We are a consumer brand selling small electronic toys that are made for us under contract.
For next autumn we want a set of two remote control mini battle robots, with a remote for each, so that two children can fight a bout on a table.

1. 200,000 sets a year. It is a cheap toy: after safety, cost decides. The two robots must read as different characters.
2. With its arms hanging, a robot is at most 90 mm high, 80 wide and 55 deep. A remote is at most 60 by 50 by 25 mm, for small hands.
3. The whole set, cells included, weighs at most 200 g.
4. A robot runs at 150 mm/s or more on tables and hard floors, and looks as if it walks. Carpet is not needed.
5. A child can point it in any direction. One short tap changes its heading by no more than 25 degrees.
6. A robot that drives into a standing opponent should push it back, and neither should end up on its back.
7. Head and arms are posed by hand and keep their pose through a bout.
8. Both players drive at once without disturbing each other, from 2 m away, whichever way the robots face.
9. Half an hour of play from a set of cells, which parents can buy anywhere and change themselves.
10. It must pass EN 71, EN 62115 and ASTM F963. Children must not reach the cells without a tool, and opening a cell compartment must not leave loose fasteners. A thumb pressing with 30 N on the head must not push anything in.

**Design reasoning**

**What the mass limit does to the cells**

The 200 g limit settles the cells before anything else. I expect about 43 g for a robot and 45 g for a remote, 176 g in all. Each robot in that sum carries three LR44 button cells, 5.9 g together. Two AAA cells in each robot would weigh 23 g, and the set would reach 210 g. Three LR44s also make a stack only 16.2 mm long, which lies across a backpack 24.6 mm wide, and they give 4.5 V. The price is current: button cells deliver tens of milliamps, not hundreds. The remotes have room for two AAA cells, which last longer, so they get them.

**One motor, two motions**

Two motors would steer both ways, but they double the drain on those small cells and need a second gear train. I use one coreless motor, 6 by 12 mm, drawing 60 mA. Forward, it drives both wheels. In reverse the left wheel is released and held, and the robot backs round it. It turns only one way, but a child can still reach any heading.

The right wheel is pressed on the axle. The left runs loose behind a dog with 12 saw teeth, which slides on the flats of a collar under a light spring. Forward, the teeth lock. In reverse they ride over, and a pawl drops into a ratchet on the wheel. The pawl works by its own weight, so a hook on the case stops it from falling over when the robot is turned upside down.

At half power the right tyre runs at 86 mm/s round a 24 mm track, or 205 degrees a second. The drive brakes 60 ms after the last signal, which makes 12 degrees for a tap that sends one signal. When the robot next drives forward, the dog can lose one tooth, 30 degrees of a 14 mm tyre, or 3.7 mm of travel on the left; that swings it back by up to 9 degrees.

**Gearing for a shove**

The motor gives about 0.05 mN·m at 15,000 rpm. Two stages of 8 to 32 teeth would leave the robot fast and weak, at nearly 0.7 m/s. Three stages give 64 to 1. The axle turns at 234 rpm, and 14 mm tyres make that 172 mm/s. At 70% efficiency the axle has 2.2 mN·m, or 0.32 N at the tread. The tyres carry about 0.25 N, so with friction up to 1 they slip before the motor is overloaded.

Module 0.3 puts neighbouring shafts 6 mm apart. At that size centre errors matter, so the left case half holds both the motor and the two 1 mm steel gear pins, and one piece of tooling sets every centre except the axle's mesh. The pinion and axle gear are acetal, and the compound gears are nylon, with the tips of their 32-tooth wheels moulded 0.04 mm short because nylon swells in room air.

The robot stands on two tyres and a nose roller 24.3 mm ahead of the axle. I estimate the centre of mass 10 mm ahead of the axle and 32 mm up. That puts 59% of the weight on the tyres. An axle further back would resist rearing better but take load off the tyres.

**Feet that only pretend**

Real stepping feet would push badly. The feet hang from hip posts on the gearcase and stay off the floor. An eccentric of 1 mm throw at each end of the axle runs between two ribs of a foot. The hip is 19.2 mm from the axle, so each foot rocks 3 degrees either way, one half a turn after the other. The hip screw is tightened on the end of the post, and the foot swings freely under its flange. At its lowest, the blue heel is about 0.6 mm above the floor before play. Play takes about 0.2 mm of it. The rest suits tables and smooth floors, not carpet; tile joints are to be tested.

**Poses that hold**

Plain friction between moulded faces wears and varies. Silicone O-rings cost little and forgive tolerances. At neck and shoulder a 1 mm cord is squeezed by a fifth between shaft and bore; at the elbow it is squeezed between two faces. I estimate 25, 14 and 5 mN·m, to be measured. A push of 0.1 N on a straight blue arm, 37 mm from the shoulder, asks for 3.7 mN·m there and 2.3 at the elbow. Lugs and walls stop every joint at the ends of its range.

**Seeing the remote from all sides**

A receiver behind the visor would be blind from the rear. I put it in the crest, with the top of its lens about 1 mm above the head. The crest is red polycarbonate, which passes infrared. A shelf and two rails in the back of the head carry it: 30 N on the green crest, centred over the rails' ends, puts 15 N on each, 8 mm out, and 6 × 15 × 8 / (1.1 × 5²) gives 26 MPa; ABS yields near 40. At the crest's edge one rail takes it all, 52 MPa, so the rails must grow from 5 to 7 mm deep. Each remote has a slider for channel A or B. The green robot listens on A and the blue on B.

**Two characters from shared tools**

At this volume nearly everything is injection moulded, mostly in ABS with walls of 1.0 to 1.5 mm. Colour comes from separate pieces, not paint. The robots share the torso back, battery door, gearcase and whole drive, and the remotes are one shape in exchanged colours. Only heads, chests, arms and feet need their own tools. Upper arms and hands are symmetrical front to back, and forearms from side to side, so each tool serves both sides. The axle is headed from wire with rolled knurls (not in the model yet), and the contacts are stamped. Motor, receiver, switches, lamps, rings and screws are bought.

**Cells, wires and assembly**

Each door hooks under its frame with two tabs and takes one M2 screw in a brass insert. The screw's neck is 1.5 mm in a 1.65 mm hole, so the 2 mm thread cannot fall out.

Five wires run through the hollow neck, three from the receiver and two from the visor lamp. Two go to the motor, and three join cells, switch and board. None enters an arm. All have slack, so the board can be soldered beside the open torso.

The left case half is loaded from the seam side, greased and closed; wheels and clutch follow from outside. Drive, head and arms then lie in the torso back, and the front traps them. The feet follow, then the cells and the door. Two screws in the floor of the cell bay open the torso, once cells and feet are off.

**Check against the brief**

1. Two characters: met. Cost: not costed; tools and pieces must be quoted.
2. Size: met. The blue crest reaches 80.3 mm, the blue arms span about 70, and the green robot is about 48 deep. A remote is 54.4 by 43.4 by 21.
3. Mass: 176 g by estimate; to be weighed.
4. Speed: 172 mm/s at the motor's rated speed, but under 150 at 1.3 V a cell, which loaded LR44s soon reach; the drive needs a faster motor or a lower ratio, to be tested on part-used cells. Walking look: toes and heels rise and fall by only about 1 mm; to be tested.
5. Any direction: met in the layout, turning one way only. Tap: 12 degrees for one signal before any coasting, of which up to 9 can be lost at the next start; to be tested. Sending for over 62 ms passes 25, so a tap must send only once.
6. Pushing: missed. The weight of 0.42 N at 10 mm resists only 0.10 N at hand height, 41 mm up, before the nose lifts. Sliding a standing opponent takes about 0.2 N at a friction of 0.8. Contact at the toes is at best an even match. The heels reach about 12 mm behind the axle and should catch a robot that rears; to be tested. Before release the drive must be changed so that a standing robot rolls back at no more than 0.05 N instead of sliding, since the green visor can strike it 57 mm up, where 0.42 × 10 / 57 = 0.07 N lifts the nose. In a turn its left wheel must still be held and its right one braked. The model doesn't have this change yet: it still shows the drive that makes a standing robot slide.
7. Poses: margins of two or more on estimated friction for a steady push. A robot arriving at 172 mm/s brings 0.6 mJ, enough to turn an elbow 7 degrees, so the elbow needs a firmer ring; to be tested.
8. Both players at once: to be tested. The channels are two codes on one 38 kHz carrier, so signals can collide; forward, the drive runs on for 0.2 s to bridge a lost one. The codes' repeat times must still be set apart. Range of 2 m from every side: to be tested.
9. Half an hour: 63 mA uses 32 mAh of a nominal 110, but button cells give much less at this drain. To be tested, and the target I trust least; if it falls short, the motor must draw less. Buying and changing cells: met, common types behind one screw.
10. Tool-only access: met. Captive screws: only 0.17 mm of thread a side holds them in the doors, so a pull is to be tested. 30 N on the crest: missed at its edge until the rails are deeper; the rest of the head, the cemented pieces and all three standards, drop and pull included, are to be tested.

The gear teeth overlap only slightly in mesh, so I will also watch the train for noise and wear.

design.py (build123d, millimetres) builds the pieces and their assembly, and ends with product, the parts list, where each made piece names the folder of its shop programs. Part 1 of 3:

FILE: design.py
"""Super Mini Robot battle set: a green and a blue infrared robot, each with its remote.

A robot's pieces are drawn with the origin on the floor under its neck: x to its left, y backward, z up.
A remote's are drawn with the origin on the floor under its seam, and the face toward -y.
"""
import math
from bisect import bisect
from functools import cache
from itertools import accumulate
from typing import NamedTuple

from build123d import *


class Skin(NamedTuple):
    """A dome on the plane y = 0."""
    half: tuple  # its outline for x >= 0, from bottom to top, as (x, z)
    depth: float  # how far it rises along y
    full: float  # 2 is an ellipsoid, 5 a cushion
    apex: float  # height of its crown
    chin: float = 0  # its fullness below the crown, where that differs


class Head(NamedTuple):
    front: Skin
    back: Skin
    visor: tuple  # half outline
    rim: float  # width of the rim round the visor
    ear: tuple  # x, z and tilt of the ear's seat
    seat: float  # diameter of that seat
    crest: tuple  # half width, front, rear, underside
    pins: tuple  # x, z of the pins in the seam
    lamp: float  # height of the lamp


class Arm(NamedTuple):
    centre: tuple  # x, z of the shoulder dome
    slant: float  # its base falls outward by this angle
    dome: tuple  # half length, half width, height
    brim: tuple  # how far the brim stands out, and its thickness
    length: float  # shoulder to elbow
    wrist: float  # elbow to wrist


# Mouldings
WALL = 1.3
RIB = 1.1
DRAFT = 0.6
SHELL_DRAFT = 1.5
CEMENT = 0.05  # gap of a cemented face
TRIM, EDGE_R = 1.05, 0.5  # thickness of rims, visors and badges, and the round of their edges
PIN_D, PIN_HOLE, PIN_L, PIN_BOSS = 1.15, 1.3, 2, 3.2  # pins in the seams
SCREW_D, SCREW_L, SCREW_HEAD, SCREW_HEAD_H = 1.7, 6, 3.2, 1.4  # thread-forming screws
PILOT, PILOT_L, SCREW_CLEAR, BOSS_D, WELL_D = 1.35, 5.6, 1.9, 3.5, 3.6
WASHER_D, WASHER_H, LOW_HEAD_H = 5, 0.4, 1.15  # the hip screws' flange and head

# Battery doors lie flush in a frame, hook under it and swing shut
DOOR_T, DOOR_PAD, DOOR_PLAY, DOOR_SWING, TAB_T, TAB_L = 1.5, 0.7, 0.15, 20, 1.3, 1.6
# Their M2 screws are captive: the thread is run once through the door's narrower hole, in which the neck then stays
CAPTIVE_D, CAPTIVE_L, CAPTIVE_NECK, CAPTIVE_HEAD, CAPTIVE_HOLE = 2, 6, (1.5, 3.3), (3.5, 1.1), 1.65
INSERT_D, INSERT_L = 3, 3
INSERT_DEPTH = CAPTIVE_HEAD[1] + CAPTIVE_NECK[1]

# Silicone O-rings keep the poses: at neck and shoulder between a shaft and a bore, at the elbow between two faces
CORD, SQUEEZE, GROOVE_W, SEAM_FLARE = 1, 0.2, 1.4, 0.25
NECK_RING, SHOULDER_RING, ELBOW_RING = 6.5, 4.5, 2.5  # their inside diameters
NECK_ROOT, SHOULDER_ROOT = (ring + SQUEEZE for ring in (NECK_RING, SHOULDER_RING))
NECK_HOLE, SHOULDER_HOLE = (ring + 2 * CORD - SQUEEZE for ring in (NECK_RING, SHOULDER_RING))
PLAY = 0.2  # of a moulded pivot, across and along it

STANDS = {"blue": (36.2, 27, -14), "green": (-31.3, 39.5, 12)}
REMOTE_STANDS = {"blue": (56.7, -39.6, -24.5), "green": (-59, -33.6, 27.5)}
POSES = {"blue": dict(neck=16, shoulder=(33, 35), elbow=(95, 96), crank=300),
         "green": dict(neck=23, shoulder=(66, 76), elbow=(78, 54), crank=180)}
CHANNELS = {"green": 0, "blue": 2}  # where each robot's slider has to stand: at A or at B
NECK_SWING, SHOULDER_SWING, ELBOW_BEND = 45, 90, 100

# Torso
TORSO_HALF = ((0, 15.6), (6, 16.2), (11, 19), (14.4, 24), (16, 30), (15.7, 35.5), (14.3, 40.5), (12.2, 43.6), (7.5, 44.7), (0, 44.8))
CHESTS = {"green": Skin(TORSO_HALF, -15, 2.3, 31), "blue": Skin(TORSO_HALF, -14, 2.4, 30)}
BACK = Skin(TORSO_HALF, 13, 2.6, 31)
TORSO_PINS = (13.8, 29)
INSET_W, INSET_Z, INSET_BORDER = 5.6, (29.8, 43), 1.4  # the green robot's oval
INSET_PEGS = ((0, 32.5), (0, 38.5))
ARMOUR_HALF = ((0, 42.6), (2.1, 42.6, 0.4), (2.9, 35.5, 12), (5.6, 29.5, 14), (9.5, 24.3, 8), (12, 22.5, 1.6), (19, 22.5), (19, 48), (0, 48))
ARMOUR_EDGE, ARMOUR_NECK = -4.7, 12.8
ARMOUR_PEGS = ((-9.5, 37), (9.5, 37))
BADGE_HALF = ((0, 21.7), (5.4, 21.7, 0.5), (6.6, 25.1, 0.5), (1.4, 33.2, 0.5), (0, 33.2))
BADGE_PEGS = ((-2.4, 25), (2.4, 25))
PEG_D = 1.6

# Backpack with three LR44 cells and the switch
PACK_X, PACK_Z, PACK_Y, PACK_R = 12.3, (19.2, 44.3), 19.1, 3.5
DOOR_SCREW_Z, DOOR_TABS = 23.4, (6.85, 9.85)
NAIL_POCKET = (-8.6, -3.6, 22.9, 11)  # beside the first cell: from x to x, down to z, and the y of its floor
LR44_D, LR44_H = 11.6, 5.4  # IEC 60086 LR44
CELL_Z, BAY_FLOOR, BAY_HALF = 32.3, 5.4, 6
BAY_WALL = 1
CEILING = 43.35
SWITCH_L, SWITCH_W, SWITCH_H, SWITCH_LEVER, SWITCH_TRAVEL, SWITCH_PIN = 8.5, 3.7, 3.5, 2, 2, 1.4  # its pins are clipped
LEVER_L, LEVER_W, SWITCH_PITCH = 2, 1.5, 2.5
SWITCH_Z = 41.2
LATCH_HALF, LATCH_ROOT, LATCH_TOP, LATCH_SLIT = 2.2, 6.5, 40.1, 1  # a tongue of the bay's wall springs up behind the switch
BOARD_W, BOARD_H, BOARD_T, BOARD_Y, BOARD_Z = 20, 16, 0.8, -2.7, 32.9
TORSO_SCREW_X, SCREW_FLOOR = 6, 1.2
BOARD_PADS = {"receiver supply": (-4, 6.6), "receiver out": (-2, 6.6), "receiver ground": (0, 6.6), "lamp cathode": (2, 6.6), "lamp anode": (4, 6.6),
              "plus": (7.6, 6.6), "minus": (8.6, -4.4), "motor 1": (4.4, -6.6), "motor 2": (6.4, -6.6)}  # holes for the wires
WIRE_D, WIRE_HOLE, LEAD_HOLE, LEAD_PITCH = 0.6, 0.7, 0.9, 2.54

# Cell contacts: a plate with a dimple. At plus the cell bears on the dimple, at minus on a coil spring that is soldered round it
STRIP, CONTACT_W, CONTACT_L = 0.3, 8.4, 9.4
DIMPLE_Y, DIMPLE_D, DIMPLE_H = 5.4, 2.4, 1
COIL_D, COIL_WIRE, COIL_TURNS, COIL_FREE, COIL_L = 5.4, 0.35, 2, 5.6, 2.1  # 2 N on the longest cells of IEC 60086, 1.4 N on the shortest
BARB, BARB_Y = 0.15, (5.6, 7.2)  # on both edges; they bite into the slot's ends
TAIL_W, TAIL_L, TAIL_HOLE, TAIL_HOLE_Y = 2, 2.6, 0.8, -1.7
SLOT_W, SLOT_MOUTH = 0.4, 7.4
LR44_LIP, AAA_LIP = DIMPLE_H - 0.25, DIMPLE_H + 0.45  # the slots' lips stand this far before the plate: of an AAA cell only the pip reaches past them
MARK, MARK_W, MARK_H, MARK_OFF = 2.6, 0.7, 0.3, 3.5  # plus and minus on the bays' floors

# Neck
NECK_D, NECK_BORE, NECK_FLANGE, NECK_FLANGE_T = NECK_HOLE - PLAY, 4.5, 10.4, 1.3
NECK_STOP, NECK_LUG = 5.5, 3  # the lug's flanks lie flat on ribs this far from the axis; its half width
NECK_Z, NECK_COLLAR = CEILING - 0.05 - NECK_FLANGE_T, 12.4

# Heads
GREEN_HALF = ((0, 45), (8, 45.3), (14, 47.3), (17.8, 52), (18.7, 58), (16.5, 65.7), (11.6, 71.4), (6, 74.3), (0, 75.1))
BLUE_HALF = ((0, 45.3), (7, 45.8), (12.6, 48.1), (16.6, 52.8), (18.1, 60), (17.2, 67.6), (13.3, 72.9), (7, 75.6), (0, 76.4))
HEADS = {"green": Head(Skin(GREEN_HALF, -22.3, 2.3, 56.5, 3.6), Skin(GREEN_HALF, 19, 2.2, 59),
                       ((0, 54), (6, 54.1), (10.4, 54.5), (12.2, 56.2), (11.8, 59.6), (9.5, 64.7), (5.1, 68.2), (0, 69.2)), 1.6, (17.7, 56, -8), 11.4,
                       (3.6, -9.5, 11, 71.6), (8.5, 70.6), 60),
         "blue": Head(Skin(BLUE_HALF, -16.6, 2.7, 61), Skin(BLUE_HALF, 17, 2.5, 61),
                      ((0, 56.2), (2.2, 56.7), (6, 58.9), (10.1, 62), (11.6, 65.6), (10.7, 68.6), (8, 69.8), (4, 70.1), (0, 70.2)), 1.1,
                      (17.6, 60.5, 0), 16, (4.4, -7.4, 7.6, 73), (9.5, 72), 61)}
HEAD_SCREW, SPIGOT = (8, 51.6), 0.8
FACE_SEAM = -8.9  # between the blue robot's face and hood
VISOR_LAP, VISOR_PEG = 0.9, 1.2  # pegs set the visor in its window, and the visor sets the rim
CHEEK_GROOVE = 56
RIM_TONGUE = 3.3
EAR_PEG, EAR_PEG_L = 2.6, 1.8
GREEN_EAR_D, GREEN_EAR_RIM, GREEN_EAR_BOSS, GREEN_EAR_H = 12.4, 1.6, 7, 3
BLUE_EAR_D, BLUE_EAR_RIM, BLUE_EAR_H = 13.4, 1, 1.8
GREEN_CREST_TOP = ((-10.5, 73.9), (1.5, 77.2), (12, 74.6))
BLUE_CREST_AXIS = 75.9
CREST_WALL, CREST_FLANGE = 1.05, (1, 3.5, 1.05)  # flange: standing out, half length, thickness
CREST_RAIL, RAIL_SHORT = 5, 1.5  # two rails carry the crest's side walls: their depth, and how far behind its nose they end
RECEIVER, RECEIVER_LENS, RECEIVER_Y = (5, 7, 3), 1.5, -2  # it lies in the crest, with its lens above the head
LAMP_FLANGE, LAMP_Y = 3.8, -2  # a 3 mm lamp

# Arms. Their x runs outward along the shoulder axis, and they hang along -z.
SHOULDER, SPLAY = (15.5, 39.7), 18
SHOULDER_PEG, SHOULDER_CORE, SHOULDER_BOSS, SHOULDER_GRIP = SHOULDER_HOLE - PLAY, 2.4, 8.3, 3.1
SHOULDER_FLANGE, SHOULDER_LUG, SHOULDER_STOP = (7.8, 1.5), (1.5, 5.3), 2  # diameter, thickness; half width, reach; the rib that it meets
ARMS = {"green": Arm((2.2, -1.8), 15, (10.2, 6.2, 6.6), (0.2, 1.4), 11.8, 9.2),
        "blue": Arm((2.2, -2.8), 27, (9.3, 5.2, 7.4), (1.3, 1.9), 14, 10)}
COLLAR, RIDGE, RIDGE_W, RIDGE_END = 2.8, 0.8, 1.9, 2.6
ARM_X, TONGUE_T, STEM, EYE = 5.6, 3, 3.05, 2.95
FORK_FLOOR, FORK_BACK = 3.8, 2.5  # the elbow's stops
ELBOW_PIN, ELBOW_HEAD, ELBOW_W = ELBOW_RING, (4.6, 1.3), 8.4
ELBOW_BARB, ELBOW_SLIT, BARB_WELL = (3.25, 0.9, 1.5), (1.1, 5.6), 3.7  # the pin snaps in: its barb across, long and wide, its slit wide and deep
FORK_PLAY, ELBOW_RECESS = 0.05, (ELBOW_RING + 2 * CORD + 0.45, 0.64)  # the ring's recess across and deep
BARREL_D, BARREL_DISH = 9.4, (6.2, 1)
BLOCK_H, BLOCK_END = 8.3, 3.4
CLAW_D, CLAW_W, CLAW_AT, CLAW_GAP, CLAW_PEG = 13.4, 7.2, 6.7, 4.6, 4
FIST_H, THUMB_GAP = 8.6, 1.8
FIST = ((-5.3, 0), (-5.2, -3.3), (-4, -3.4), (-3.7, -8.6), (1.9, -8.6), (2.1, -7.9), (3, -7.8), (3.4, -6), (4.2, -5.9), (4.3, -5), (5, -4.9),
        (5.2, 0))
WRIST = (5.4, 5.6, 2.5)  # the spigot in the fist

# Feet: rows of z, half width, toe, heel, and the fullness of toe and heel
BOOTS = {"green": ((1, 20.6, 19.6, 24.2, 6, 6), (7, 21.1, 19.4, 24, 5.6, 6), (13, 21.2, 18.5, 22.8, 4.8, 5.2), (19, 20.4, 16, 19.8, 3.8, 3.8),
                   (25, 19.1, 11.6, 14.6, 3, 3), (31, 17.6, 6, 8, 2.6, 2.6)),
         "blue": ((1, 20.8, 19.6, 23.6, 3.8, 6), (7, 20.4, 19, 23.2, 3.8, 6), (13, 19.7, 17.7, 22.2, 3.6, 5.2), (19, 18.7, 15, 19.2, 3.2, 3.6),
                  (25, 17.8, 10, 13.4, 2.8, 2.8), (31, 17, 5, 7, 2.6, 2.6))}
FOOT_TOPS = {"green": (20.2, 29.5), "blue": (18.5, 27.5)}  # at the instep and at the hip
FOOT_ARCH = ((14.4, 7), (17.1, 30))  # the opening for the belly: x and radius of its corner, x and z of its top
FOOT_WALL, FOOT_GAP, HEEL_TOP, SOLE_Z, INSTEP_R = 1.2, 3, 17.4, 2, 1.5
TREAD_TOP, TREAD_RIBS, TREAD_LIP = 10.2, 5, 0.8
WELT_TOP, WELT_LEDGE, TOE_CAP = 4.6, 3, (7.5, 12.5, 9)
HIP_Z, HIP_WELL, HIP_END = 22, 5.8, 17.05  # the screw is drawn tight on the end of the post, and the foot swings free under its flange
HIP_POST, HIP_JOURNAL, HIP_STEP, HIP_BOSS, HIP_X = 6.6, 3.5, 15.3, 8.8, 11  # the foot's sleeve runs on both steps of the post, from HIP_X on
HIP_SEAT = HIP_END - PLAY / 2
# An eccentric at each end of the axle runs between two ribs of the foot and rocks it, the one half a turn after the other
THROW, ECCENTRIC_D, ECCENTRIC_X, ROCKER_X, ROCKER_L = 1, 7.4, (15, 17), 14.7, 4.6

# Drive: three stages of 8 to 32 teeth, a one-way clutch and a pawl, in a case between the feet
MODULE, PINION_TEETH, WHEEL_TEETH, SHIFT, BACKLASH = 0.3, 8, 32, 0.35, 0.06
NYLON_SWELL = 0.04  # the nylon wheels' tips are moulded this much short, since they swell in room air toward the pinions' roots
CENTRES = MODULE * (PINION_TEETH + WHEEL_TEETH) / 2
STAGE = WHEEL_TEETH / PINION_TEETH
WHEEL_D, TYRE_W, TYRE_STRETCH, RIM_D, TRACK = 14, 3, 0.6, 11.2, 24
RIM_FLANGE = (12.2, 0.8)  # the tyre lies in a groove
AXLE_Y = 12
STAGE_ANGLES = (145, 165, 205)  # from the axle forward to the motor, measured from +y
SHAFTS = list(accumulate(STAGE_ANGLES, lambda p, a: (p[0] + CENTRES * math.cos(math.radians(a)), p[1] + CENTRES * math.sin(math.radians(a))),
                         initial=(AXLE_Y, WHEEL_D / 2)))
AXLE, SECOND, FIRST, MOTOR = SHAFTS
FACE_W, PINION_W, GEAR_STEP, FIRST_X = 1.6, 2.2, 2, -7.3
GEAR_PIN, GEAR_PIN_L, GEAR_BORE, PIN_SEAT = 1, 12, 1.05, 0.99
AXLE_D, AXLE_L, AXLE_X, AXLE_HOLE, KNURL_BORE, AXLE_CHAMFER = 1.5, 30, -13.5, 1.6, 1.46, 0.3
MOTOR_D, MOTOR_L, MOTOR_SHAFT, MOTOR_OUT, MOTOR_X, PINION_BORE = 6, 12, 0.8, 4, -4.4, 0.77
MOTOR_BORE, MOTOR_SEAT, MOTOR_RIBS = 6.35, 5.92, 6  # the motor is pressed between crush ribs, in the half that holds the gears' pins
MOTOR_STOP = 200  # a rib of the other half stands before its face at this angle
LEAD_ANGLE = -12  # the motor's leads rise inside the case
CASE_X, CASE_WALL, TOWER_Y, TOWER_TOP, CASE_ROOF = 9, 1.1, 4.4, 25.4, 18
# The floor is low only under the axle.
CASE = ((-14.2, 1.2, 1.5), (8, 1.2, 4), (10.2, 0.7, 4), (13.8, 0.7, 4), (15.8, 1.2, 3), (18.5, 1.3, 1.5), (18.5, 12, 4), (16.6, CASE_ROOF, 1.6),
        (TOWER_Y, CASE_ROOF, 0.8), (TOWER_Y, TOWER_TOP, 4.3), (-TOWER_Y, TOWER_TOP, 4.3), (-TOWER_Y, 15.7, 0.8), (-12, 14.6, 2), (-14.2, 8, 3))
CASE_SCREW, CASE_PINS = (2.4, 4.4), ((-11.3, 10.3), (14.7, 15.7))
DOWEL_D, DOWEL_HOLE, DOWEL_L, LEAD_IN = 1.6, 1.75, 4, 0.3
KEY_Z, KEY_HALF, KEY_DEPTH = (21.5, 22.5), 6, 1.8  # a shelf in each torso half lies in a groove of the tower
GROOVE_HALF, CHEEK_PLAY = 5, 0.15  # the groove's ribs end here, between two cheeks on the rear shelf
ROLLER_Y, ROLLER_D, ROLLER_W, ROLLER_PIN = -12.3, 6, 2.6, 1.2
WEB_X, HUB_D = 11.5, 3.4
GATE_WELL = (3.6, 0, 9.6)  # y, z and floor of the dimple in which the free wheel is gated
RATCHET_TEETH, RATCHET_ROOT, RATCHET_TIP = 12, 5.3, 6.1
PAWL_OFF, PAWL_TURN, PAWL_PEG, PAWL_T, PAWL_HUB = 6.8, 30, 1.4, 1.1, 2.8  # its peg stands so far behind and above the axle, turned forward about it
PAWL_LIFT, PAWL_BACK = 11, 1.1  # a hook over its back stops it at this angle, so that it cannot fall over, and keeps it on its peg
HOOK_ALONG, HOOK_ACROSS, HOOK_SHUT = (-4.2, -2.6), (-0.2, 2.3), 4  # from the peg, along and across the lifted pawl; draft of the window under it
PAWL_ENTRY = 30  # the pawl goes on turned down by this angle, and is swung up under the hook before the wheel is fitted
DOG_TEETH, DOG_RISE, DOG_RADII, DOG_T = 12, 0.6, (2.45, 3.9), 1
DOG_PLAY, DOG_LAND = 0.5, 3  # degrees
SLEEVE_D, SLEEVE_FLATS = 4.2, 3.1
SPRING_D, SPRING_WIRE, SPRING_FREE, SPRING_COILS = 5.2, 0.2, 3.6, 2
DOG_X = WEB_X + DOG_RISE + 0.03
SPRING_L = ECCENTRIC_X[0] - DOG_X - DOG_T

# Remote
REMOTE_HALF = ((0, 0), (6, 0.02), (12, 0.08), (17, 0.3), (21.6, 1.6), (24.5, 4.6), (25.2, 9), (25.3, 16), (25.2, 23), (24.4, 28), (20, 33.8),
               (13, 37.8), (6.5, 39.2), (0, 39.6))
REMOTE_FRONT, REMOTE_REAR = Skin(REMOTE_HALF, -8.1, 5, 20), Skin(REMOTE_HALF, 8.2, 9, 20)
REMOTE_WALL = 1.2
PANEL_HALF = ((0, 4.6), (15, 4.9, 9), (23.3, 16, 6), (28, 17), (28, 27.6), (23.5, 28.4, 2), (19, 32.4, 10), (12, 34), (0, 34.4))
BROW_X, BROW_TOP, BROW_FRONT, BROW_REAR = 12.7, (39.6, 41), ((33.4, -9), (41, -7.4)), 8.4
BUTTON_SEAT, BUTTON_PLAY = -7, 0.35  # the flange lies this loose behind the panel, so that no switch is held down
BUTTON_D, BUTTON_X, BUTTON_Z, BUTTON_TOP, BUTTON_FLANGE, BUTTON_TRAVEL = 12.6, 15, 20.9, -9.5, 14, 0.25
ARROW_DEPTH = 0.3
SLIDER_Z, SLIDER_FUNNEL = 26, (9.2, 5.2)
EMITTER_D, EMITTER_FLANGE, EMITTER_Z, EMITTER_LEADS = 5, 5.8, 34.8, 31.6
EMITTER_DISH = (7.6, 40.1)  # across, and the z of its foot
AAA_D, AAA_L, AAA_Z = 10.3, 44.3, (11.8, 22.4)  # IEC 60086 LR03
WING_X, WING_Z, WING_Y, WING_BEVEL = 27.2, (5.3, 28.9), (-1.6, 10), 3.6
REMOTE_FLOOR, REMOTE_BOARD_Y = -0.6, -2.4
HEEL_X, HEEL_Z = 7, (0.15, 2.4)  # two ribs low on the back keep it standing
REMOTE_SCREWS, REMOTE_PINS, REMOTE_DOOR_SCREW, REMOTE_TABS = ((0, 17.1), (-8.5, 33), (8.5, 33)), ((-14, 2.4), (14, 2.4)), 31.8, (9, 15)
REMOTE_DOOR = ((22.9, 5.9, 1), (24.3, 7.3, 1), (24.3, 26.9, 1), (22.9, 28.3, 1), (5, 28.3, 1.5), (5, 34.9, 2.5))  # its opening
REMOTE_BOARD = ((0, 13), (20.5, 13, 1), (20.5, 27, 1), (12, 35.8, 1), (3.6, 35.8, 0.6), (3.6, 33.8, 0.6), (0, 33.8))
REMOTE_PADS = {"minus": (18.2, 15.3), "plus": (19, 25.6)}  # holes for the wires
TACT_W, TACT_BODY, TACT_H, TACT_BUTTON = 6, 3.5, 5, 3.5


# Outlines are lists of (u, v) or (u, v, corner radius) across an axis.
def sin(degrees):
    return math.sin(math.radians(degrees))


def cos(degrees):
    return math.cos(math.radians(degrees))


def spot(axis, u, v, h):
    return Vector({"x": (h, u, v), "y": (u, h, v), "z": (u, v, h)}[axis])


def both(half):
    """A half outline and its mirror image."""
    return [*half, *((-p[0], *p[1:]) for p in reversed(half) if p[0])]


def corners(half):
    """The same for an outline of straight runs, which needs no point on its middle line."""
    return [p for p in both(half) if p[0]]


def rect(u0, u1, v0, v1, r=0):
    return [(u0, v0, r), (u1, v0, r), (u1, v1, r), (u0, v1, r)]


def runs(points):
    """Each corner with the directions in which the outline reaches and leaves it."""
    for a, b, c in zip([points[-1], *points], points, [*points[1:], points[0]]):
        yield Vector(*b[:2]), (b[2] if len(b) > 2 else 0), Vector(b[0] - a[0], b[1] - a[1]).normalized(), Vector(c[0] - b[0], c[1] - b[1]).normalized()


def inset(points, by):
    sense = math.copysign(1, sum(a[0] * b[1] - a[1] * b[0] for a, b in zip(points, [*points[1:], points[0]])))
    out = []
    for p, r, come, go in runs(points):
        q = p + Vector(-come.Y - go.Y, come.X + go.X) * (sense * by / (1 + come.dot(go)))
        out.append((q.X, q.Y, r and max(r - by * sense * math.copysign(1, come.cross(go).Z), 0.1)))
    return out


def loop(axis, points, h, smooth=False):
    if smooth:
        way = (spot(axis, *points[1][:2], h) - spot(axis, *points[-1][:2], h)).normalized()
        return Wire([Edge.make_spline([spot(axis, *p[:2], h) for p in [*points, points[0]]], [way, way], scale=False)])
    bends = []
    for p, r, come, go in runs(points):
        half = come.get_angle(go) / 2
        cut = r * sin(half) / cos(half)
        bend = (p - come * cut, p + (go - come).normalized() * (r / cos(half) - r), p + go * cut) if r else (p,)
        bends.append([spot(axis, q.X, q.Y, h) for q in bend])
    edges = []
    for bend, following in zip(bends, [*bends[1:], bends[0]]):
        edges += [Edge.make_three_point_arc(*bend)] if len(bend) > 1 else []
        edges.append(Edge.make_line(bend[-1], following[0]))
    return Wire(edges)


def prism(axis, points, start, end, draft=DRAFT, smooth=False):
    """The outline at start, drawn to end and narrowing by the draft."""
    if not draft:
        return Solid.extrude(Face(loop(axis, points, start, smooth)), spot(axis, 0, 0, end - start))
    far = inset(points, abs(end - start) * sin(draft) / cos(draft))
    return Solid.make_loft([loop(axis, points, start, smooth), loop(axis, far, end, smooth)], ruled=True)


def lens(axis, points, half, draft=DRAFT):
    """The outline drawn both ways from a parting plane through the origin."""
    far = inset(points, half * sin(draft) / cos(draft))
    return Solid.make_loft([loop(axis, far, -half), loop(axis, points, 0), loop(axis, far, half)], ruled=True)


def post(axis, at, start, end, d, draft=0):
    """A pin or hole of diameter d at start, narrowing by the draft."""
    plane = Plane(spot(axis, *at, start), z_dir=spot(axis, 0, 0, end - start))
    length = abs(end - start)
    return Solid.make_cone(d / 2, d / 2 - length * sin(draft), length, plane) if draft else Solid.make_cylinder(d / 2, length, plane)


def pilot(axis, at, start, end):
    """The hole in which a screw forms its thread."""
    return post(axis, at, start, end, PILOT + abs(end - start) * sin(DRAFT), DRAFT)


def lead_in(axis, at, face, way, d, size=LEAD_IN):
    """The chamfer at the mouth of a hole that runs this way from the face."""
    return Solid.make_cone(d / 2 + size, d / 2 - 0.05, size + 0.05, Plane(spot(axis, *at, face), z_dir=spot(axis, 0, 0, way)))


def block(x0, x1, y0, y1, z0, z1):
    return Solid.make_box(abs(x1 - x0), abs(y1 - y0), abs(z1 - z0), Plane((min(x0, x1), min(y0, y1), min(z0, z1))))


def pair(solid):
    """A feature on the left, and its mirror image on the right."""
    return [solid, solid.mirror(Plane.YZ)]


def swell(skin, grow, rise, full=0):
    """How large the dome's section is at this share of its depth."""
    full = full or skin.full
    lean = sin(SHELL_DRAFT) * (abs(skin.depth) + grow) / min(max(p[0] for p in skin.half), skin.half[-1][1] - skin.apex, skin.apex - skin.half[0][1])
    return max(1 - rise ** full, 0) ** (1 / full) * (1 - lean * rise)


def section(skin, grow, y):
    rise = abs(y) / (abs(skin.depth) + grow)
    size, low = swell(skin, grow, rise), swell(skin, grow, rise, skin.chin)
    return [(x * size, skin.apex + (z - skin.apex) * (size if z > skin.apex else low)) for x, z, _ in inset(both(skin.half), -grow)]


@cache
def dome(skin, grow=0):
    """The skin as a solid, grown or shrunk by a wall: a loft through sections at even steps."""
    depth, width = abs(skin.depth) + grow, max(p[0] for p in skin.half)
    rises = [r for k in range(4000) if swell(skin, grow, r := 1 - (1 - k / 4000) ** skin.full) > 0.05]
    line = [(r * depth, swell(skin, grow, r) * width) for r in rises]
    run = [0, *accumulate(math.dist(a, b) for a, b in zip(line, line[1:]))]
    count = 12 if skin.full < 3 else 26
    heights = [math.copysign(line[bisect(run, run[-1] * k / count + 1e-9) - 1][0], skin.depth) for k in range(count + 1)]
    return Solid.make_loft([loop("y", section(skin, grow, y), y, smooth=True) for y in heights])


def surface(skin, x, z, grow=0):
    """The y of the skin at x, z."""
    return max((p.Y for p, _ in dome(skin, grow).find_intersection_points(Axis((x, 0, z), (0, 1, 0)))), key=abs)


def show_face(shape):
    """The large face that looks forward."""
    return max(shape.faces(), key=lambda f: -f.center().Y * f.area)


def pad(skin, outline, smooth=False, thick=TRIM, edge=0):
    """What an outline cuts from the grown skin, with its outer edge rounded; less the skin, it is a badge."""
    top = skin.depth - thick - 1
    cut = prism("y", inset(outline, -0.2), 1, top, smooth=smooth) & dome(skin, thick + CEMENT)
    if edge:
        cut = cut.fillet(edge, show_face(cut).outer_wire().edges())
    return cut


def pegs(skin, places, d=PEG_D - CEMENT):
    roots = [(at, surface(skin, *at)) for at in places]
    return [post("y", at, y - 0.6, y + 1.6, d) for at, y in roots] + [post("y", at, y + 1.6, y + 1.9, d, 45) for at, y in roots]


def seam_bosses(places, depth):
    return [post("y", at, 0, depth, PIN_BOSS, -DRAFT) for at in places]


def seam_pins(places):
    return [post("y", at, 0.2, -PIN_L, PIN_D) for at in places] + [post("y", at, -PIN_L, -PIN_L - 0.3, PIN_D, 45) for at in places]


def seam_holes(places):
    return [post("y", at, 0.1, -PIN_L - 0.8, PIN_HOLE) for at in places]


def sides(at):
    return [(-at[0], at[1]), at]


# Torso
def tilted(x, z, angle):
    """A frame on the left side whose x rises outward by the angle."""
    return Pos(x, 0, z) * Rot(0, -angle, 0)


SHOULDER_FRAME = tilted(*SHOULDER, SPLAY)
BAY_Z = (CELL_Z - BAY_HALF, CELL_Z + BAY_HALF)
BAY_TOP = BAY_Z[1] + BAY_WALL
DOOR_Y = PACK_Y - DOOR_T
SWITCH_Y = PACK_Y - RIB
CELLS_PLATE, AAA_PLATE = ((length + DIMPLE_H + COIL_L) / 2 for length in (3 * LR44_H, AAA_L))  # the x of the contacts' faces
TORSO_SCREWS = sides((TORSO_SCREW_X, CELL_Z))
PACK = rect(-PACK_X, PACK_X, *PACK_Z, PACK_R)
DOOR = corners([(PACK_X - WALL, PACK_Z[0] + WALL, PACK_R - WALL), (PACK_X - WALL, BAY_TOP, 0.4)])  # its opening


def flare(d):
    """A bore's edges at the seam are eased, so that the halves do not nip its ring. The outline's first axis lies in the seam."""
    return [(u * (d / 2 + out), v) for u, side in ((1, 1), (-1, -1)) for out, v in ((-0.15, -0.7 * side), (SEAM_FLARE, 0), (-0.15, 0.7 * side))]


def torso_openings(more=0):
    """What passes the seam: neck, shoulder pegs and the hips' sleeves."""
    seat, hip = -SHOULDER_GRIP - 0.5, (HIP_BOSS + 0.6 + more) / 2
    return [post("z", (0, 0), CEILING - 1, CEILING + 4, NECK_HOLE + more), prism("z", flare(NECK_HOLE + more), CEILING - 1, CEILING + 4, 0),
            *pair(SHOULDER_FRAME * post("x", (0, 0), seat, 1, SHOULDER_HOLE + more)),
            *pair(SHOULDER_FRAME * prism("x", [p[::-1] for p in flare(SHOULDER_HOLE + more)], seat, GROOVE_W - SHOULDER_GRIP, 0)),
            *pair(prism("x", rect(-hip, hip, 10, HIP_Z + hip, hip - 0.05), CASE_X - 1, HIP_END, 0))]


def flange_rooms():
    """Where the shoulders' flanges turn, and their lugs swing from stop to stop."""
    (d, thick), (half, reach) = SHOULDER_FLANGE, SHOULDER_LUG
    inner, seat = -SHOULDER_GRIP - thick - 0.5, PLAY / 2 - SHOULDER_GRIP
    swing = post("x", (0, 0), inner, seat + 0.1, 2 * reach + 0.3) & lens("y", rect(inner - 1, 0, -9, half + 0.03), 7)
    return pair(SHOULDER_FRAME * ((post("x", (0, 0), inner, seat + 0.1, d + 0.3) + swing) & lens("y", rect(inner - 1, seat + 0.02, -9, 9), 7)))


def shoulder_stops(depth):
    (d, thick), (half, _) = SHOULDER_FLANGE, SHOULDER_LUG
    rib = rect(-SHOULDER_GRIP - thick + 0.1, 0, half + 0.02, half + SHOULDER_STOP)
    return pair(SHOULDER_FRAME * prism("y", rib, math.copysign(d / 2 - 0.1, depth), depth, -DRAFT))


def case_notch(way, more=0):
    end, top = (2 * TOWER_Y + 0.4, BAY_Z[0] - BAY_WALL - 0.3) if way > 0 else (-TOWER_Y - 0.1, HIP_Z + 2.8)
    return prism("y", rect(-CASE_X - 0.2 - more, CASE_X + 0.2 + more, 10, top), -way, end + way * more)


def case_key(depth):
    """The shelf that holds the gearcase against pitching, with a lead-in at its edge. The rear one's cheeks hold it sideways."""
    way, edge = math.copysign(1, depth), rect(-KEY_HALF, KEY_HALF, *KEY_Z)
    if way > 0:
        cheek, top = GROOVE_HALF + CHEEK_PLAY, BAY_Z[0] - BAY_WALL / 2
        edge = corners([(cheek + RIB, KEY_Z[0]), (cheek + RIB, top), (cheek, top), (cheek, KEY_Z[1])])
    start = way * (TOWER_Y + 0.05 + LEAD_IN)
    return prism("y", edge, start, depth, -DRAFT) + prism("y", edge, start, start - way * LEAD_IN, 40)


def torso_room(skin):
    """The hollow of a torso half, less the seats of shoulders and neck and the pins' bosses."""
    with BuildPart() as room:
        add(dome(skin, -WALL))
        add(pair(SHOULDER_FRAME * prism("y", rect(PLAY / 2 - SHOULDER_GRIP, 3, -6, 6), 0, skin.depth, -DRAFT)), mode=Mode.SUBTRACT)
        add(shoulder_stops(skin.depth), mode=Mode.SUBTRACT)
        add(seam_bosses(sides(TORSO_PINS), skin.depth), mode=Mode.SUBTRACT)
        add(prism("y", rect(-PACK_X, PACK_X, CEILING, CEILING + 5), 0, skin.depth, -DRAFT), mode=Mode.SUBTRACT)
    return room.part


def torso_outside(skin):
    """The dome with its halves of the collar and of the shoulders' bosses."""
    shoulder_boss = post("x", (0, 0), -2.4, 0, SHOULDER_BOSS) & lens("y", rect(-5, -PLAY / 2, -9, 9), 5)
    collar = post("z", (0, 0), CEILING, CEILING + 3, NECK_COLLAR) & prism("y", rect(-9, 9, CEILING - 1, TORSO_HALF[-1][1] + 0.05), 0, skin.depth)
    return [dome(skin), collar, *pair((SHOULDER_FRAME * shoulder_boss) & block(0, 30, 0, skin.depth, 0, 60))]


def torso_front(colour):
    skin = CHESTS[colour]
    with BuildPart() as front:
        add(torso_outside(skin))
        bosses = [post("y", at, BOARD_Y - BOARD_T, skin.depth, BOSS_D, -DRAFT) for at in TORSO_SCREWS]
        add(torso_room(skin).cut(*bosses, case_key(skin.depth)), mode=Mode.SUBTRACT)
        add(post("z", (0, 0), NECK_Z - 1, CEILING, NECK_FLANGE + 0.4), mode=Mode.SUBTRACT)
        add([*torso_openings(), *flange_rooms(), case_notch(-1)], mode=Mode.SUBTRACT)
        add([pilot("y", at, BOARD_Y, BOARD_Y - BOARD_T - PILOT_L - 1) for at in TORSO_SCREWS], mode=Mode.SUBTRACT)
        add(seam_holes(sides(TORSO_PINS)), mode=Mode.SUBTRACT)
    return front.part


def peg_holes(skin, places):
    return [post("y", at, surface(skin, *at) - 2, surface(skin, *at) + 2.6, PEG_D) for at in places]


def oval(border=0):
    half = INSET_W / 2 + border
    return rect(-half, half, INSET_Z[0] - border, INSET_Z[1] + border / 3, half - 0.05)


def make_green_torso_front():
    skin = CHESTS["green"]
    with BuildPart() as front:
        add(torso_front("green"))
        add(pad(skin, oval(INSET_BORDER), thick=0.35).cut(dome(skin, -WALL / 2), prism("y", oval(0.3), -5, -20, -DRAFT), block(-9, 9, -6, 2, 0, 50)))
        add(peg_holes(skin, INSET_PEGS), mode=Mode.SUBTRACT)
    return front.part


def make_blue_torso_front():
    with BuildPart() as front:
        add(torso_front("blue"))
        add(peg_holes(CHESTS["blue"], ARMOUR_PEGS + BADGE_PEGS), mode=Mode.SUBTRACT)
    return front.part


def make_chest_inset():
    skin = CHESTS["green"]
    with BuildPart() as oval_inset:
        add(pad(skin, oval(), edge=0.7))
        add(dome(skin, CEMENT), mode=Mode.SUBTRACT)
        add(pegs(skin, INSET_PEGS))
    return oval_inset.part


def make_chest_armour():
    skin = CHESTS["blue"]
    with BuildPart() as armour:
        add(dome(skin, TRIM + CEMENT))
        add(prism("y", corners(ARMOUR_HALF), ARMOUR_EDGE, skin.depth - 3), mode=Mode.INTERSECT)
        fillet([e for e in show_face(armour).edges() if e.center().Y < ARMOUR_EDGE - 0.3 and e.center().Z < CEILING - 0.35], EDGE_R)
        add(dome(skin, CEMENT), mode=Mode.SUBTRACT)
        add(post("z", (0, 0), CEILING - 1, CEILING + 5, ARMOUR_NECK), mode=Mode.SUBTRACT)
        add(pegs(skin, ARMOUR_PEGS))
    return armour.part


def make_belly_badge():
    skin = CHESTS["blue"]
    with BuildPart() as badge:
        add(pad(skin, corners(BADGE_HALF), edge=0.4))
        add(dome(skin, CEMENT), mode=Mode.SUBTRACT)
        add(pegs(skin, BADGE_PEGS))
    return badge.part


def contact_slots(plate, floor, top, span):
    """For a contact with its face at x = plate: its slot, into whose ends the barbs bite, and the gap between the lips."""
    back = plate + STRIP
    low, high = span[0] - CONTACT_W / 2 - 0.105, span[-1] + CONTACT_W / 2 + 0.105
    slot = prism("y", rect(back - SLOT_W, back, low - 1, high + 1), floor, top, -DRAFT) & block(plate - 1, back + 1, floor, top, low, high)
    return [slot, prism("y", rect(plate - 3, plate + STRIP / 2, span[0] - SLOT_MOUTH / 2, span[-1] + SLOT_MOUTH / 2), top, floor)]


def tail_hole(plate, floor, z):
    return block(plate - 0.65, plate + STRIP, floor - 2, floor + 0.1, z - TAIL_W / 2 - 0.2, z + TAIL_W / 2 + 0.2)


def polarity(plus_x, z, floor):
    """A plus at this x, and a minus at the other end."""
    bars = [(plus_x, MARK, MARK_W), (plus_x, MARK_W, MARK), (-plus_x, MARK, MARK_W)]
    return [block(x - w / 2, x + w / 2, floor - 0.1, floor + MARK_H, z - h / 2, z + h / 2) for x, w, h in bars]


def door_pad(z, toward, more=0):
    """The outline of what thickens a door round its screw, and runs on toward the bay."""
    half = CAPTIVE_HEAD[0] / 2 + 0.75 + more
    return rect(-half, half, min(z - half, toward), max(z + half, toward), half - 0.5)


def insert_seat(z, face, more=0):
    """Room for the screw's thread when it is undone, the insert's hole, and room for the tip."""
    top = face - INSERT_DEPTH
    return [post("y", (0, z), face, top - more, INSERT_D + 0.5 + more, DRAFT), post("y", (0, z), top, top - INSERT_L - 1.5, INSERT_D + more, DRAFT)]


def captive_hole(z, face):
    return [post("y", (0, z), face, face - CAPTIVE_HEAD[1], CAPTIVE_HEAD[0] + 0.3), post("y", (0, z), face, face - INSERT_DEPTH, CAPTIVE_HOLE)]


def gate_notch(x, y, z):
    """In a door's edge, so that what is left of the gate stays clear of the frame."""
    return block(x - DOOR_PLAY - 0.5, x, y, y + DOOR_T, z - 1, z + 1)


def tab_slots():
    return pair(block(DOOR_TABS[0] - 0.1, DOOR_TABS[1] + 0.1, DOOR_Y - TAB_T - 0.5, DOOR_Y + 0.1, BAY_TOP - 3.9, BAY_TOP))


def nail_pocket(wall=0):
    x0, x1, low, floor = NAIL_POCKET
    return prism("y", rect(x0 - wall, x1 + wall, low - wall, BAY_Z[0] + 0.4, 0.3), floor - wall, PACK_Y, -DRAFT)


def latch_slits():
    """They free the switch's latch from the bay's wall, and open the lever's slot down to the door."""
    half, (lever, *_) = LATCH_HALF + LATCH_SLIT, lever_slot(SWITCH_Z)
    return [*pair(prism("y", rect(LATCH_HALF - 0.05, half, BAY_Z[1] - 0.5, BAY_TOP + 0.1), DOOR_Y, LATCH_ROOT)),
            block(-half, half, SWITCH_Y - SWITCH_H - 0.05, DOOR_Y + 0.1, BAY_Z[1] - 0.5, BAY_TOP),
            block(lever[0], -lever[0], SWITCH_Y - SWITCH_H - 0.05, PACK_Y + 1, BAY_Z[1], LATCH_TOP + 0.3)]


def make_torso_back():
    boss_y, latch_y = PACK_Y - INSERT_DEPTH - INSERT_L - 0.8, SWITCH_Y - SWITCH_H - 0.05
    with BuildPart() as room:
        add(torso_room(BACK))
        add(prism("y", rect(-PACK_X + RIB, PACK_X - RIB, PACK_Z[0] + RIB, CEILING - 0.05, PACK_R - RIB), 3, DOOR_Y))
        add(block(-SWITCH_L / 2 - CEMENT, SWITCH_L / 2 + CEMENT, DOOR_Y - 1, SWITCH_Y, BAY_TOP, SWITCH_Z + SWITCH_W / 2 + CEMENT))
        add(prism("y", rect(-PACK_X, PACK_X, BAY_Z[0] - BAY_WALL, BAY_TOP - 0.2), BAY_FLOOR - RIB, DOOR_Y, -DRAFT), mode=Mode.SUBTRACT)  # the cell bay
        add(block(-PACK_X, PACK_X, DOOR_Y - RIB, PACK_Y, PACK_Z[0], BAY_Z[0]), mode=Mode.SUBTRACT)
        add(prism("y", rect(-INSERT_D - 0.2, INSERT_D + 0.2, PACK_Z[0], BAY_Z[0]), boss_y, PACK_Y, -DRAFT), mode=Mode.SUBTRACT)
        add(nail_pocket(BAY_WALL), mode=Mode.SUBTRACT)
        add(pair(prism("y", rect(NECK_STOP + 0.03, NECK_STOP + 1, BAY_TOP - 0.9, CEILING + 1), 2.8, PACK_Y, -DRAFT)), mode=Mode.SUBTRACT)  # the neck's stops
        add(pair(block(SWITCH_L / 2 + CEMENT, NECK_STOP + 0.5, SWITCH_Y - 2.8, PACK_Y, BAY_TOP - 1, CEILING + 1)), mode=Mode.SUBTRACT)  # the switch lies between these
        add(shoulder_stops(PACK_Y), mode=Mode.SUBTRACT)
    with BuildPart() as back:
        add([*torso_outside(BACK), prism("y", PACK, 1.5, PACK_Y)])
        add(room.part, mode=Mode.SUBTRACT)
        add([post("y", at, BAY_FLOOR, BOARD_Y, WELL_D + 2, DRAFT) for at in TORSO_SCREWS])
        add(post("z", (0, 0), NECK_Z - 1, CEILING, NECK_FLANGE + 0.2), mode=Mode.SUBTRACT)
        add([*torso_openings(), *flange_rooms(), case_notch(1)], mode=Mode.SUBTRACT)
        add(case_key(DOOR_Y - 0.5))
        add([prism("y", DOOR, DOOR_Y, PACK_Y + 1, 0), prism("y", door_pad(DOOR_SCREW_Z, BAY_Z[0] + 2, 0.3), DOOR_Y - DOOR_PAD, PACK_Y, -DRAFT)], mode=Mode.SUBTRACT)
        add(prism("y", rect(LR44_LIP - CELLS_PLATE, CELLS_PLATE - LR44_LIP, *BAY_Z), PACK_Y, BAY_FLOOR), mode=Mode.SUBTRACT)
        for cutter in [*contact_slots(CELLS_PLATE, BAY_FLOOR, PACK_Y, [CELL_Z]), tail_hole(CELLS_PLATE, BAY_FLOOR, CELL_Z)]:
            add(pair(cutter), mode=Mode.SUBTRACT)
        add([*tab_slots(), nail_pocket(), *latch_slits()], mode=Mode.SUBTRACT)
        add(prism("x", [(latch_y - 4, BAY_TOP - 0.3), (latch_y, BAY_TOP - 0.3), (latch_y, LATCH_TOP), (latch_y - 0.6, LATCH_TOP - 0.02)],
                  0.2 - LATCH_HALF, LATCH_HALF - 0.2, 0))
        add([post("y", at, BAY_FLOOR + 1, BOARD_Y + SCREW_FLOOR, WELL_D + 0.1, DRAFT) for at in TORSO_SCREWS], mode=Mode.SUBTRACT)
        add([post("y", at, 0, BOARD_Y - 1, SCREW_CLEAR) for at in TORSO_SCREWS], mode=Mode.SUBTRACT)
        add(insert_seat(DOOR_SCREW_Z, PACK_Y), mode=Mode.SUBTRACT)
        add(prism("y", lever_slot(SWITCH_Z), DOOR_Y - 0.5, PACK_Y + 1, 0), mode=Mode.SUBTRACT)
        add([*seam_pins(sides(TORSO_PINS)), *polarity(-TORSO_SCREW_X, CELL_Z + MARK_OFF + 0.5, BAY_FLOOR)])
    return back.part


def lever_slot(z):
    half = (LEVER_L + SWITCH_TRAVEL) / 2 + 0.4
    return rect(-half, half, z - LEVER_W / 2 - 0.25, z + LEVER_W / 2 + 0.25)

def make_battery_door():
    with BuildPart() as door:
        add(prism("y", inset(DOOR, DOOR_PLAY), DOOR_Y, PACK_Y, 0))
        add(prism("y", door_pad(DOOR_SCREW_Z, DOOR_SCREW_Z), DOOR_Y, DOOR_Y - DOOR_PAD, 0))
        add(pair(block(*DOOR_TABS, DOOR_Y - TAB_T, DOOR_Y, BAY_TOP - TAB_L, BAY_TOP + TAB_L)))
        add([*captive_hole(DOOR_SCREW_Z, PACK_Y), gate_notch(PACK_X - WALL, DOOR_Y, CELL_Z)], mode=Mode.SUBTRACT)
    return door.part


# Heads
HEAD_SCREWS = sides(HEAD_SCREW)
HEAD_SCREW_Y = SPIGOT + SCREW_FLOOR
NECK_GROOVE = NECK_Z + NECK_FLANGE_T


def crest_plan(head, more=0):
    half, front, rear, _ = head.crest
    end = half - 0.02 if head is HEADS["blue"] else 0.6
    return inset([(-half, front, 0), (half, front, 0), (half, rear, end), (-half, rear, end)], -more)


def crest_slot(head, more):
    half = head.crest[0] + 0.16 + more / 2
    return prism("z", crest_plan(head, 0.2 + more / 2), head.crest[3], 85, 0) & lens("y", rect(-half, half, 60, 90), 13)


def head_openings(head, more=0):
    """What passes the seam: the wires' way, the crest and the ears' pegs."""
    return [post("z", (0, 0), NECK_Z - more, NECK_Z + 6, NECK_BORE + more), crest_slot(head, more),
            *pair(tilted(*head.ear) * post("x", (0, 0), -3, 2, EAR_PEG + CEMENT + more))]


def head_shell(head, skin, inside):
    """Half a head with its half of the neck and of the ears' seats."""
    ear = tilted(*head.ear)
    with BuildPart() as shell:
        add(dome(skin))
        add(post("z", (0, 0), NECK_Z, NECK_GROOVE + 1, NECK_FLANGE) & lens("y", rect(-9, 9, NECK_Z - 1, NECK_GROOVE), NECK_FLANGE))
        add([post("z", (0, 0), NECK_Z, NECK_Z + 4.6, NECK_ROOT), post("z", (0, 0), NECK_GROOVE + GROOVE_W, NECK_Z + 4.6, NECK_D)])
        add(prism("y", rect(-9, 9, NECK_Z - 2, NECK_Z), 0, skin.depth, -DRAFT), mode=Mode.SUBTRACT)
        add(pair(ear * post("x", (0, 0), -4.5, 0.5, head.seat)))
        add(pair(ear * prism("y", rect(0, 3, -12, 12), 0, skin.depth, -DRAFT)), mode=Mode.SUBTRACT)
        add(block(-30, 30, 0, -skin.depth, 0, 90), mode=Mode.SUBTRACT)
        backing = pair(ear * prism("y", rect(-WALL - 0.2, 3, -4.5, 4.5), 0, skin.depth, -DRAFT))
        add(dome(skin, -WALL).cut(*backing, *seam_bosses(sides(head.pins), skin.depth), *inside), mode=Mode.SUBTRACT)
        add(head_openings(head), mode=Mode.SUBTRACT)
    return shell.part


def head_bosses(start, end):
    return [post("y", at, start, end, BOSS_D, -DRAFT) for at in HEAD_SCREWS]


def head_pilots():
    return [pilot("y", at, SPIGOT + 0.1, SPIGOT - PILOT_L - 1) for at in HEAD_SCREWS]


def visor_window(head):
    return prism("y", inset(both(head.visor), VISOR_LAP), -10, -25, -DRAFT, smooth=True)


def head_back(colour):
    head = HEADS[colour]
    (half, nose, _, under), depth = head.crest, head.back.depth
    top, outer = under - 0.12, half + 0.2
    rail = rect(outer - RIB, outer, top - CREST_RAIL, top)
    # A shelf under crest and receiver, from one pin's boss to the other, with the rails under it
    cradle = corners([(outer - RIB, top - RIB, RIB / 2), *rail[:2], (outer, top - RIB, RIB / 2), (head.pins[0], top - RIB), (head.pins[0], top)])
    inside = [prism("y", cradle, 0, depth, -DRAFT), post("y", (0, head.lamp), LAMP_Y, depth, LAMP_FLANGE + 2, -DRAFT),
              *(post("y", at, 0, depth, WELL_D + 2, -DRAFT) for at in HEAD_SCREWS)]
    lug = corners([(NECK_LUG, NECK_LUG), (NECK_LUG, (NECK_STOP - NECK_LUG * cos(NECK_SWING)) / sin(NECK_SWING)),
                   (0.4, (NECK_STOP - 0.4 * cos(NECK_SWING)) / sin(NECK_SWING))])
    with BuildPart() as back:
        add(head_shell(head, head.back, inside))
        add(pair(prism("y", rail, 0, nose + RAIL_SHORT)))  # the rails run on across the seam
        add(post("y", (0, head.lamp), LAMP_Y, 0.5, LAMP_FLANGE + 2, -DRAFT))
        add([post("y", (0, head.lamp), LAMP_Y, LAMP_Y + 1, LAMP_FLANGE + 2 * CEMENT),
             post("y", (0, head.lamp), LAMP_Y, depth - 2.2, LAMP_FLANGE - 0.4, DRAFT)], mode=Mode.SUBTRACT)
        add(prism("y", rect(-1.1, 1.1, head.lamp - 4, head.lamp), LAMP_Y, 6), mode=Mode.SUBTRACT)  # for the lamp's leads
        add([post("y", at, HEAD_SCREW_Y, depth, WELL_D, -DRAFT) for at in HEAD_SCREWS], mode=Mode.SUBTRACT)
        add([post("y", at, -0.1, SPIGOT, BOSS_D + 0.15) for at in HEAD_SCREWS], mode=Mode.SUBTRACT)
        add([post("y", at, 0, HEAD_SCREW_Y + 1, SCREW_CLEAR) for at in HEAD_SCREWS], mode=Mode.SUBTRACT)
        add(prism("z", lug, NECK_Z, NECK_GROOVE, 0) & prism("y", rect(-9, 9, NECK_Z + 0.03, NECK_GROOVE - 0.03), 0, NECK_FLANGE))
        add(seam_pins(sides(head.pins)))
    return back.part


def make_green_head_back():
    return head_back("green")


def make_blue_hood_back():
    return head_back("blue")


def make_green_head_front():
    head = HEADS["green"]
    with BuildPart() as front:
        add(head_shell(head, head.front, head_bosses(SPIGOT, head.front.depth)))
        add([post("y", at, -0.5, SPIGOT, BOSS_D) for at in HEAD_SCREWS])
        add([visor_window(head), *head_pilots(), *seam_holes(sides(head.pins))], mode=Mode.SUBTRACT)
        groove = prism("y", rect(13.5, 22, CHEEK_GROOVE - 0.2, CHEEK_GROOVE + 0.2), -6.6, -18, 0) - dome(head.front, -0.2)
        add(pair(groove), mode=Mode.SUBTRACT)
    return front.part


def make_blue_hood_front():
    head = HEADS["blue"]
    with BuildPart() as hood:
        add(head_shell(head, head.front, []))
        add(block(-30, 30, FACE_SEAM, -30, 0, 90), mode=Mode.SUBTRACT)
        add(seam_holes(sides(head.pins)), mode=Mode.SUBTRACT)
    return hood.part


def make_blue_face():
    head = HEADS["blue"]
    opening = section(head.front, -WALL, FACE_SEAM)
    lip = prism("y", inset(opening, 0.1), FACE_SEAM + 1, FACE_SEAM - 5, 0,
                smooth=True) - prism("y", inset(opening, 1), FACE_SEAM + 1.1, FACE_SEAM - 5.1, smooth=True)
    with BuildPart() as face:
        add(dome(head.front))
        add(block(-30, 30, FACE_SEAM, 1, 0, 90), mode=Mode.SUBTRACT)
        add(dome(head.front, -WALL), mode=Mode.SUBTRACT)
        add([part & dome(head.front, -WALL / 2) for part in [*(lip & block(-6, 6, -20, 0, 0, 90)).solids(), *head_bosses(SPIGOT, head.front.depth)]])
        add([post("y", at, -0.5, SPIGOT, BOSS_D) for at in HEAD_SCREWS])
        add([visor_window(head), *head_pilots()], mode=Mode.SUBTRACT)
    return face.part


def visor(colour):
    head = HEADS[colour]
    edge = inset(both(head.visor), VISOR_LAP + VISOR_PEG / 2)
    with BuildPart() as lens_:
        add(pad(head.front, both(head.visor), smooth=True))
        add(dome(head.front, CEMENT), mode=Mode.SUBTRACT)
        add(pegs(head.front, [edge[k][:2] for k in (3, len(head.visor) - 1, -3)], VISOR_PEG))
    return lens_.part


def make_green_visor():
    return visor("green")


def make_blue_visor():
    return visor("blue")


def visor_rim(colour):
    head = HEADS[colour]
    with BuildPart() as rim:
        add(pad(head.front, inset(both(head.visor), -head.rim), smooth=True, edge=0.6))
        if colour == "green":  # it runs up to the crest
            add(prism("y", rect(-RIM_TONGUE, RIM_TONGUE, head.visor[-1][1] + 0.4, 80), head.crest[1] - 0.1, -25) & dome(head.front, TRIM + 0.3))
        add(dome(head.front, CEMENT), mode=Mode.SUBTRACT)
        add(prism("y", inset(both(head.visor), -0.08), -10, -25, -0.2, smooth=True), mode=Mode.SUBTRACT)
    return rim.part


def make_green_visor_rim():
    return visor_rim("green")


def make_blue_visor_rim():
    return visor_rim("blue")


def crest_flange(head):
    out, half, thick = CREST_FLANGE
    return block(-head.crest[0] - out, head.crest[0] + out, -half, half, head.crest[3], head.crest[3] + thick)


def make_green_crest():
    head = HEADS["green"]

    def body(wall):
        with BuildPart() as solid:
            with BuildSketch(Plane.YZ):
                with BuildLine():
                    arc = ThreePointArc(*[(y, z - wall) for y, z in GREEN_CREST_TOP])
                    Polyline(arc @ 1, (GREEN_CREST_TOP[2][0], 60), (GREEN_CREST_TOP[0][0], 60), arc @ 0)
                make_face()
            extrude(amount=6, both=True)
            add(prism("z", crest_plan(head, -wall), head.crest[3], 80), mode=Mode.INTERSECT)
        return solid.part

    with BuildPart() as crest:
        add([body(0), crest_flange(head)])
        add(body(CREST_WALL), mode=Mode.SUBTRACT)
    return crest.part


def make_blue_crest():
    head = HEADS["blue"]

    def body(wall):
        plan = crest_plan(head, -wall)
        half, front, rear = plan[1][0], plan[1][1], plan[2][1]
        with BuildPart() as solid:
            with BuildSketch(Plane.XY.offset(BLUE_CREST_AXIS)):
                with BuildLine():
                    Polyline((0, rear), (0, front + 0.4), (half - 0.5, front + 0.15), (half, front + 0.6), (half, rear - half))
                    RadiusArc((half, rear - half), (0, rear), -half)
                make_face()
            revolve(axis=Axis((0, 0, BLUE_CREST_AXIS), (0, -1, 0)), revolution_arc=180)
            extrude(solid.faces().filter_by(Plane.XY), amount=BLUE_CREST_AXIS - head.crest[3], dir=(0, 0, -1))
        return solid.part

    with BuildPart() as crest:
        add([body(0), crest_flange(head)])
        add(body(CREST_WALL), mode=Mode.SUBTRACT)
        add([rib & body(CREST_WALL / 2) for rib in pair(block(RECEIVER[0] / 2 + CEMENT, 9, 1, 2, head.crest[3], 90))])  # the receiver lies between these
    return crest.part


def make_green_ear():
    r = GREEN_EAR_D / 2
    with BuildPart() as ear:
        with BuildSketch(Plane.XY):
            with BuildLine():
                Polyline((GREEN_EAR_H, 0), (-EAR_PEG_L, 0), (-EAR_PEG_L, EAR_PEG / 2 - 0.3), (0.3 - EAR_PEG_L, EAR_PEG / 2), (0, EAR_PEG / 2), (0, r),
                         (0.5, r))
                RadiusArc((0.5, r), (GREEN_EAR_RIM + 0.3, GREEN_EAR_BOSS / 2), 3.4)
                TangentArc((GREEN_EAR_H, 0), (GREEN_EAR_RIM + 0.3, GREEN_EAR_BOSS / 2), tangent=(0, 1))
            make_face()
        revolve(axis=Axis.X)
    return ear.part


def make_blue_ear():
    r = BLUE_EAR_D / 2
    with BuildPart() as ear:
        with BuildSketch(Plane.XY):
            with BuildLine():
                Polyline((BLUE_EAR_H, 0), (-EAR_PEG_L, 0), (-EAR_PEG_L, EAR_PEG / 2 - 0.3), (0.3 - EAR_PEG_L, EAR_PEG / 2), (0, EAR_PEG / 2), (0, r),
                         (BLUE_EAR_RIM, r))
                TangentArc((BLUE_EAR_H, 0), (BLUE_EAR_RIM, r), tangent=(0, 1))
            make_face()
        revolve(axis=Axis.X)
    return ear.part


# Arms
def brim_frame(arm):
    """Its x runs down the brim, its z up through the dome."""
    return Pos(arm.centre[0], 0, arm.centre[1]) * Rot(0, arm.slant, 0)


def shoulder_dome(arm, grow=0):
    a, b, c = arm.dome
    half = tuple((round(a * sin(t), 6), -b * cos(t)) for t in range(0, 181, 20))
    return Rot(90, 0, 0) * dome(Skin(half, c, 2.1, 0), grow)


def shoulder_peg():
    """Journal, groove for the ring, and the flange with its lug."""
    (d, thick), (half, reach) = SHOULDER_FLANGE, SHOULDER_LUG
    end = -SHOULDER_GRIP - thick
    lug = post("x", (0, 0), end, -SHOULDER_GRIP, 2 * reach) & block(end, 0, -half, half, -reach, 0)
    flange = (post("x", (0, 0), end, -SHOULDER_GRIP, d) + lug) & lens("y", rect(end, -SHOULDER_GRIP, -9, 9), d)
    return [flange, post("x", (0, 0), end + 0.5, 0, SHOULDER_ROOT), post("x", (0, 0), GROOVE_W - SHOULDER_GRIP, 1, SHOULDER_PEG)]


def elbow_hole(arm):
    """For the pin, and on the outer side for its ring."""
    face = ARM_X + TONGUE_T / 2
    return [post("x", (0, -arm.length), face - TONGUE_T, face, ELBOW_PIN + PLAY),
            post("x", (0, -arm.length), face - ELBOW_RECESS[1], face, ELBOW_RECESS[0])]


def upper_arm(colour):
    arm = ARMS[colour]
    (a, b, c), (out, thick), frame = arm.dome, arm.brim, brim_frame(arm)
    with BuildPart() as brim:
        with BuildSketch(Plane.XY.offset(0.1)):
            Ellipse(a + out, b + out)
        extrude(amount=-thick - 0.2)
        fillet(brim.edges().filter_by(Plane.XY), 0.7)
        add(lens("y", rect(-20, 20, -thick, 0), 9), mode=Mode.INTERSECT)
    with BuildPart() as web:  # its upper edge is the ridge over the cap
        with BuildSketch(Plane.XZ):
            Ellipse(a + RIDGE, c + RIDGE)
            with Locations((0, RIDGE_END)):
                Rectangle(30, 30, align=(Align.CENTER, Align.MAX), mode=Mode.SUBTRACT)
            with Locations((0, -0.5)):
                Rectangle(2 * a - 4, RIDGE_END + 1, align=(Align.CENTER, Align.MIN))
        extrude(amount=RIDGE_W / 2, both=True)
    knee = -arm.length + BARREL_D / 2 + 0.35
    with BuildPart() as upper:
        add([frame * brim.part, frame * web.part])
        add(lens("y", rect(-0.5, COLLAR, -10, 10), 9) & (Pos(0.1, 0, -0.25) * frame * shoulder_dome(arm, 0.25)))
        below = frame * block(-20, 20, -9, 9, -thick / 2, -30)
        add(below & block(ARM_X - 3.6, ARM_X + 3.6, -1.4, 1.4, knee, 0))
        with BuildSketch(Plane.YZ.offset(ARM_X)):
            with Locations((0, -arm.length)):
                Circle(EYE)
                Polygon((-EYE, 0), (EYE, 0), (STEM, 1), (STEM, arm.length + knee + 1.5), (-STEM, arm.length + knee + 1.5), (-STEM, 1), align=None)
        extrude(amount=TONGUE_T / 2, both=True)
        add(lens("y", rect(0, 30, -30, 30), 9), mode=Mode.INTERSECT)
        add(shoulder_peg())
        add([*elbow_hole(arm), post("x", (0, 0), -SHOULDER_GRIP - SHOULDER_FLANGE[1], COLLAR - WALL, SHOULDER_CORE, 1)], mode=Mode.SUBTRACT)
    return upper.part
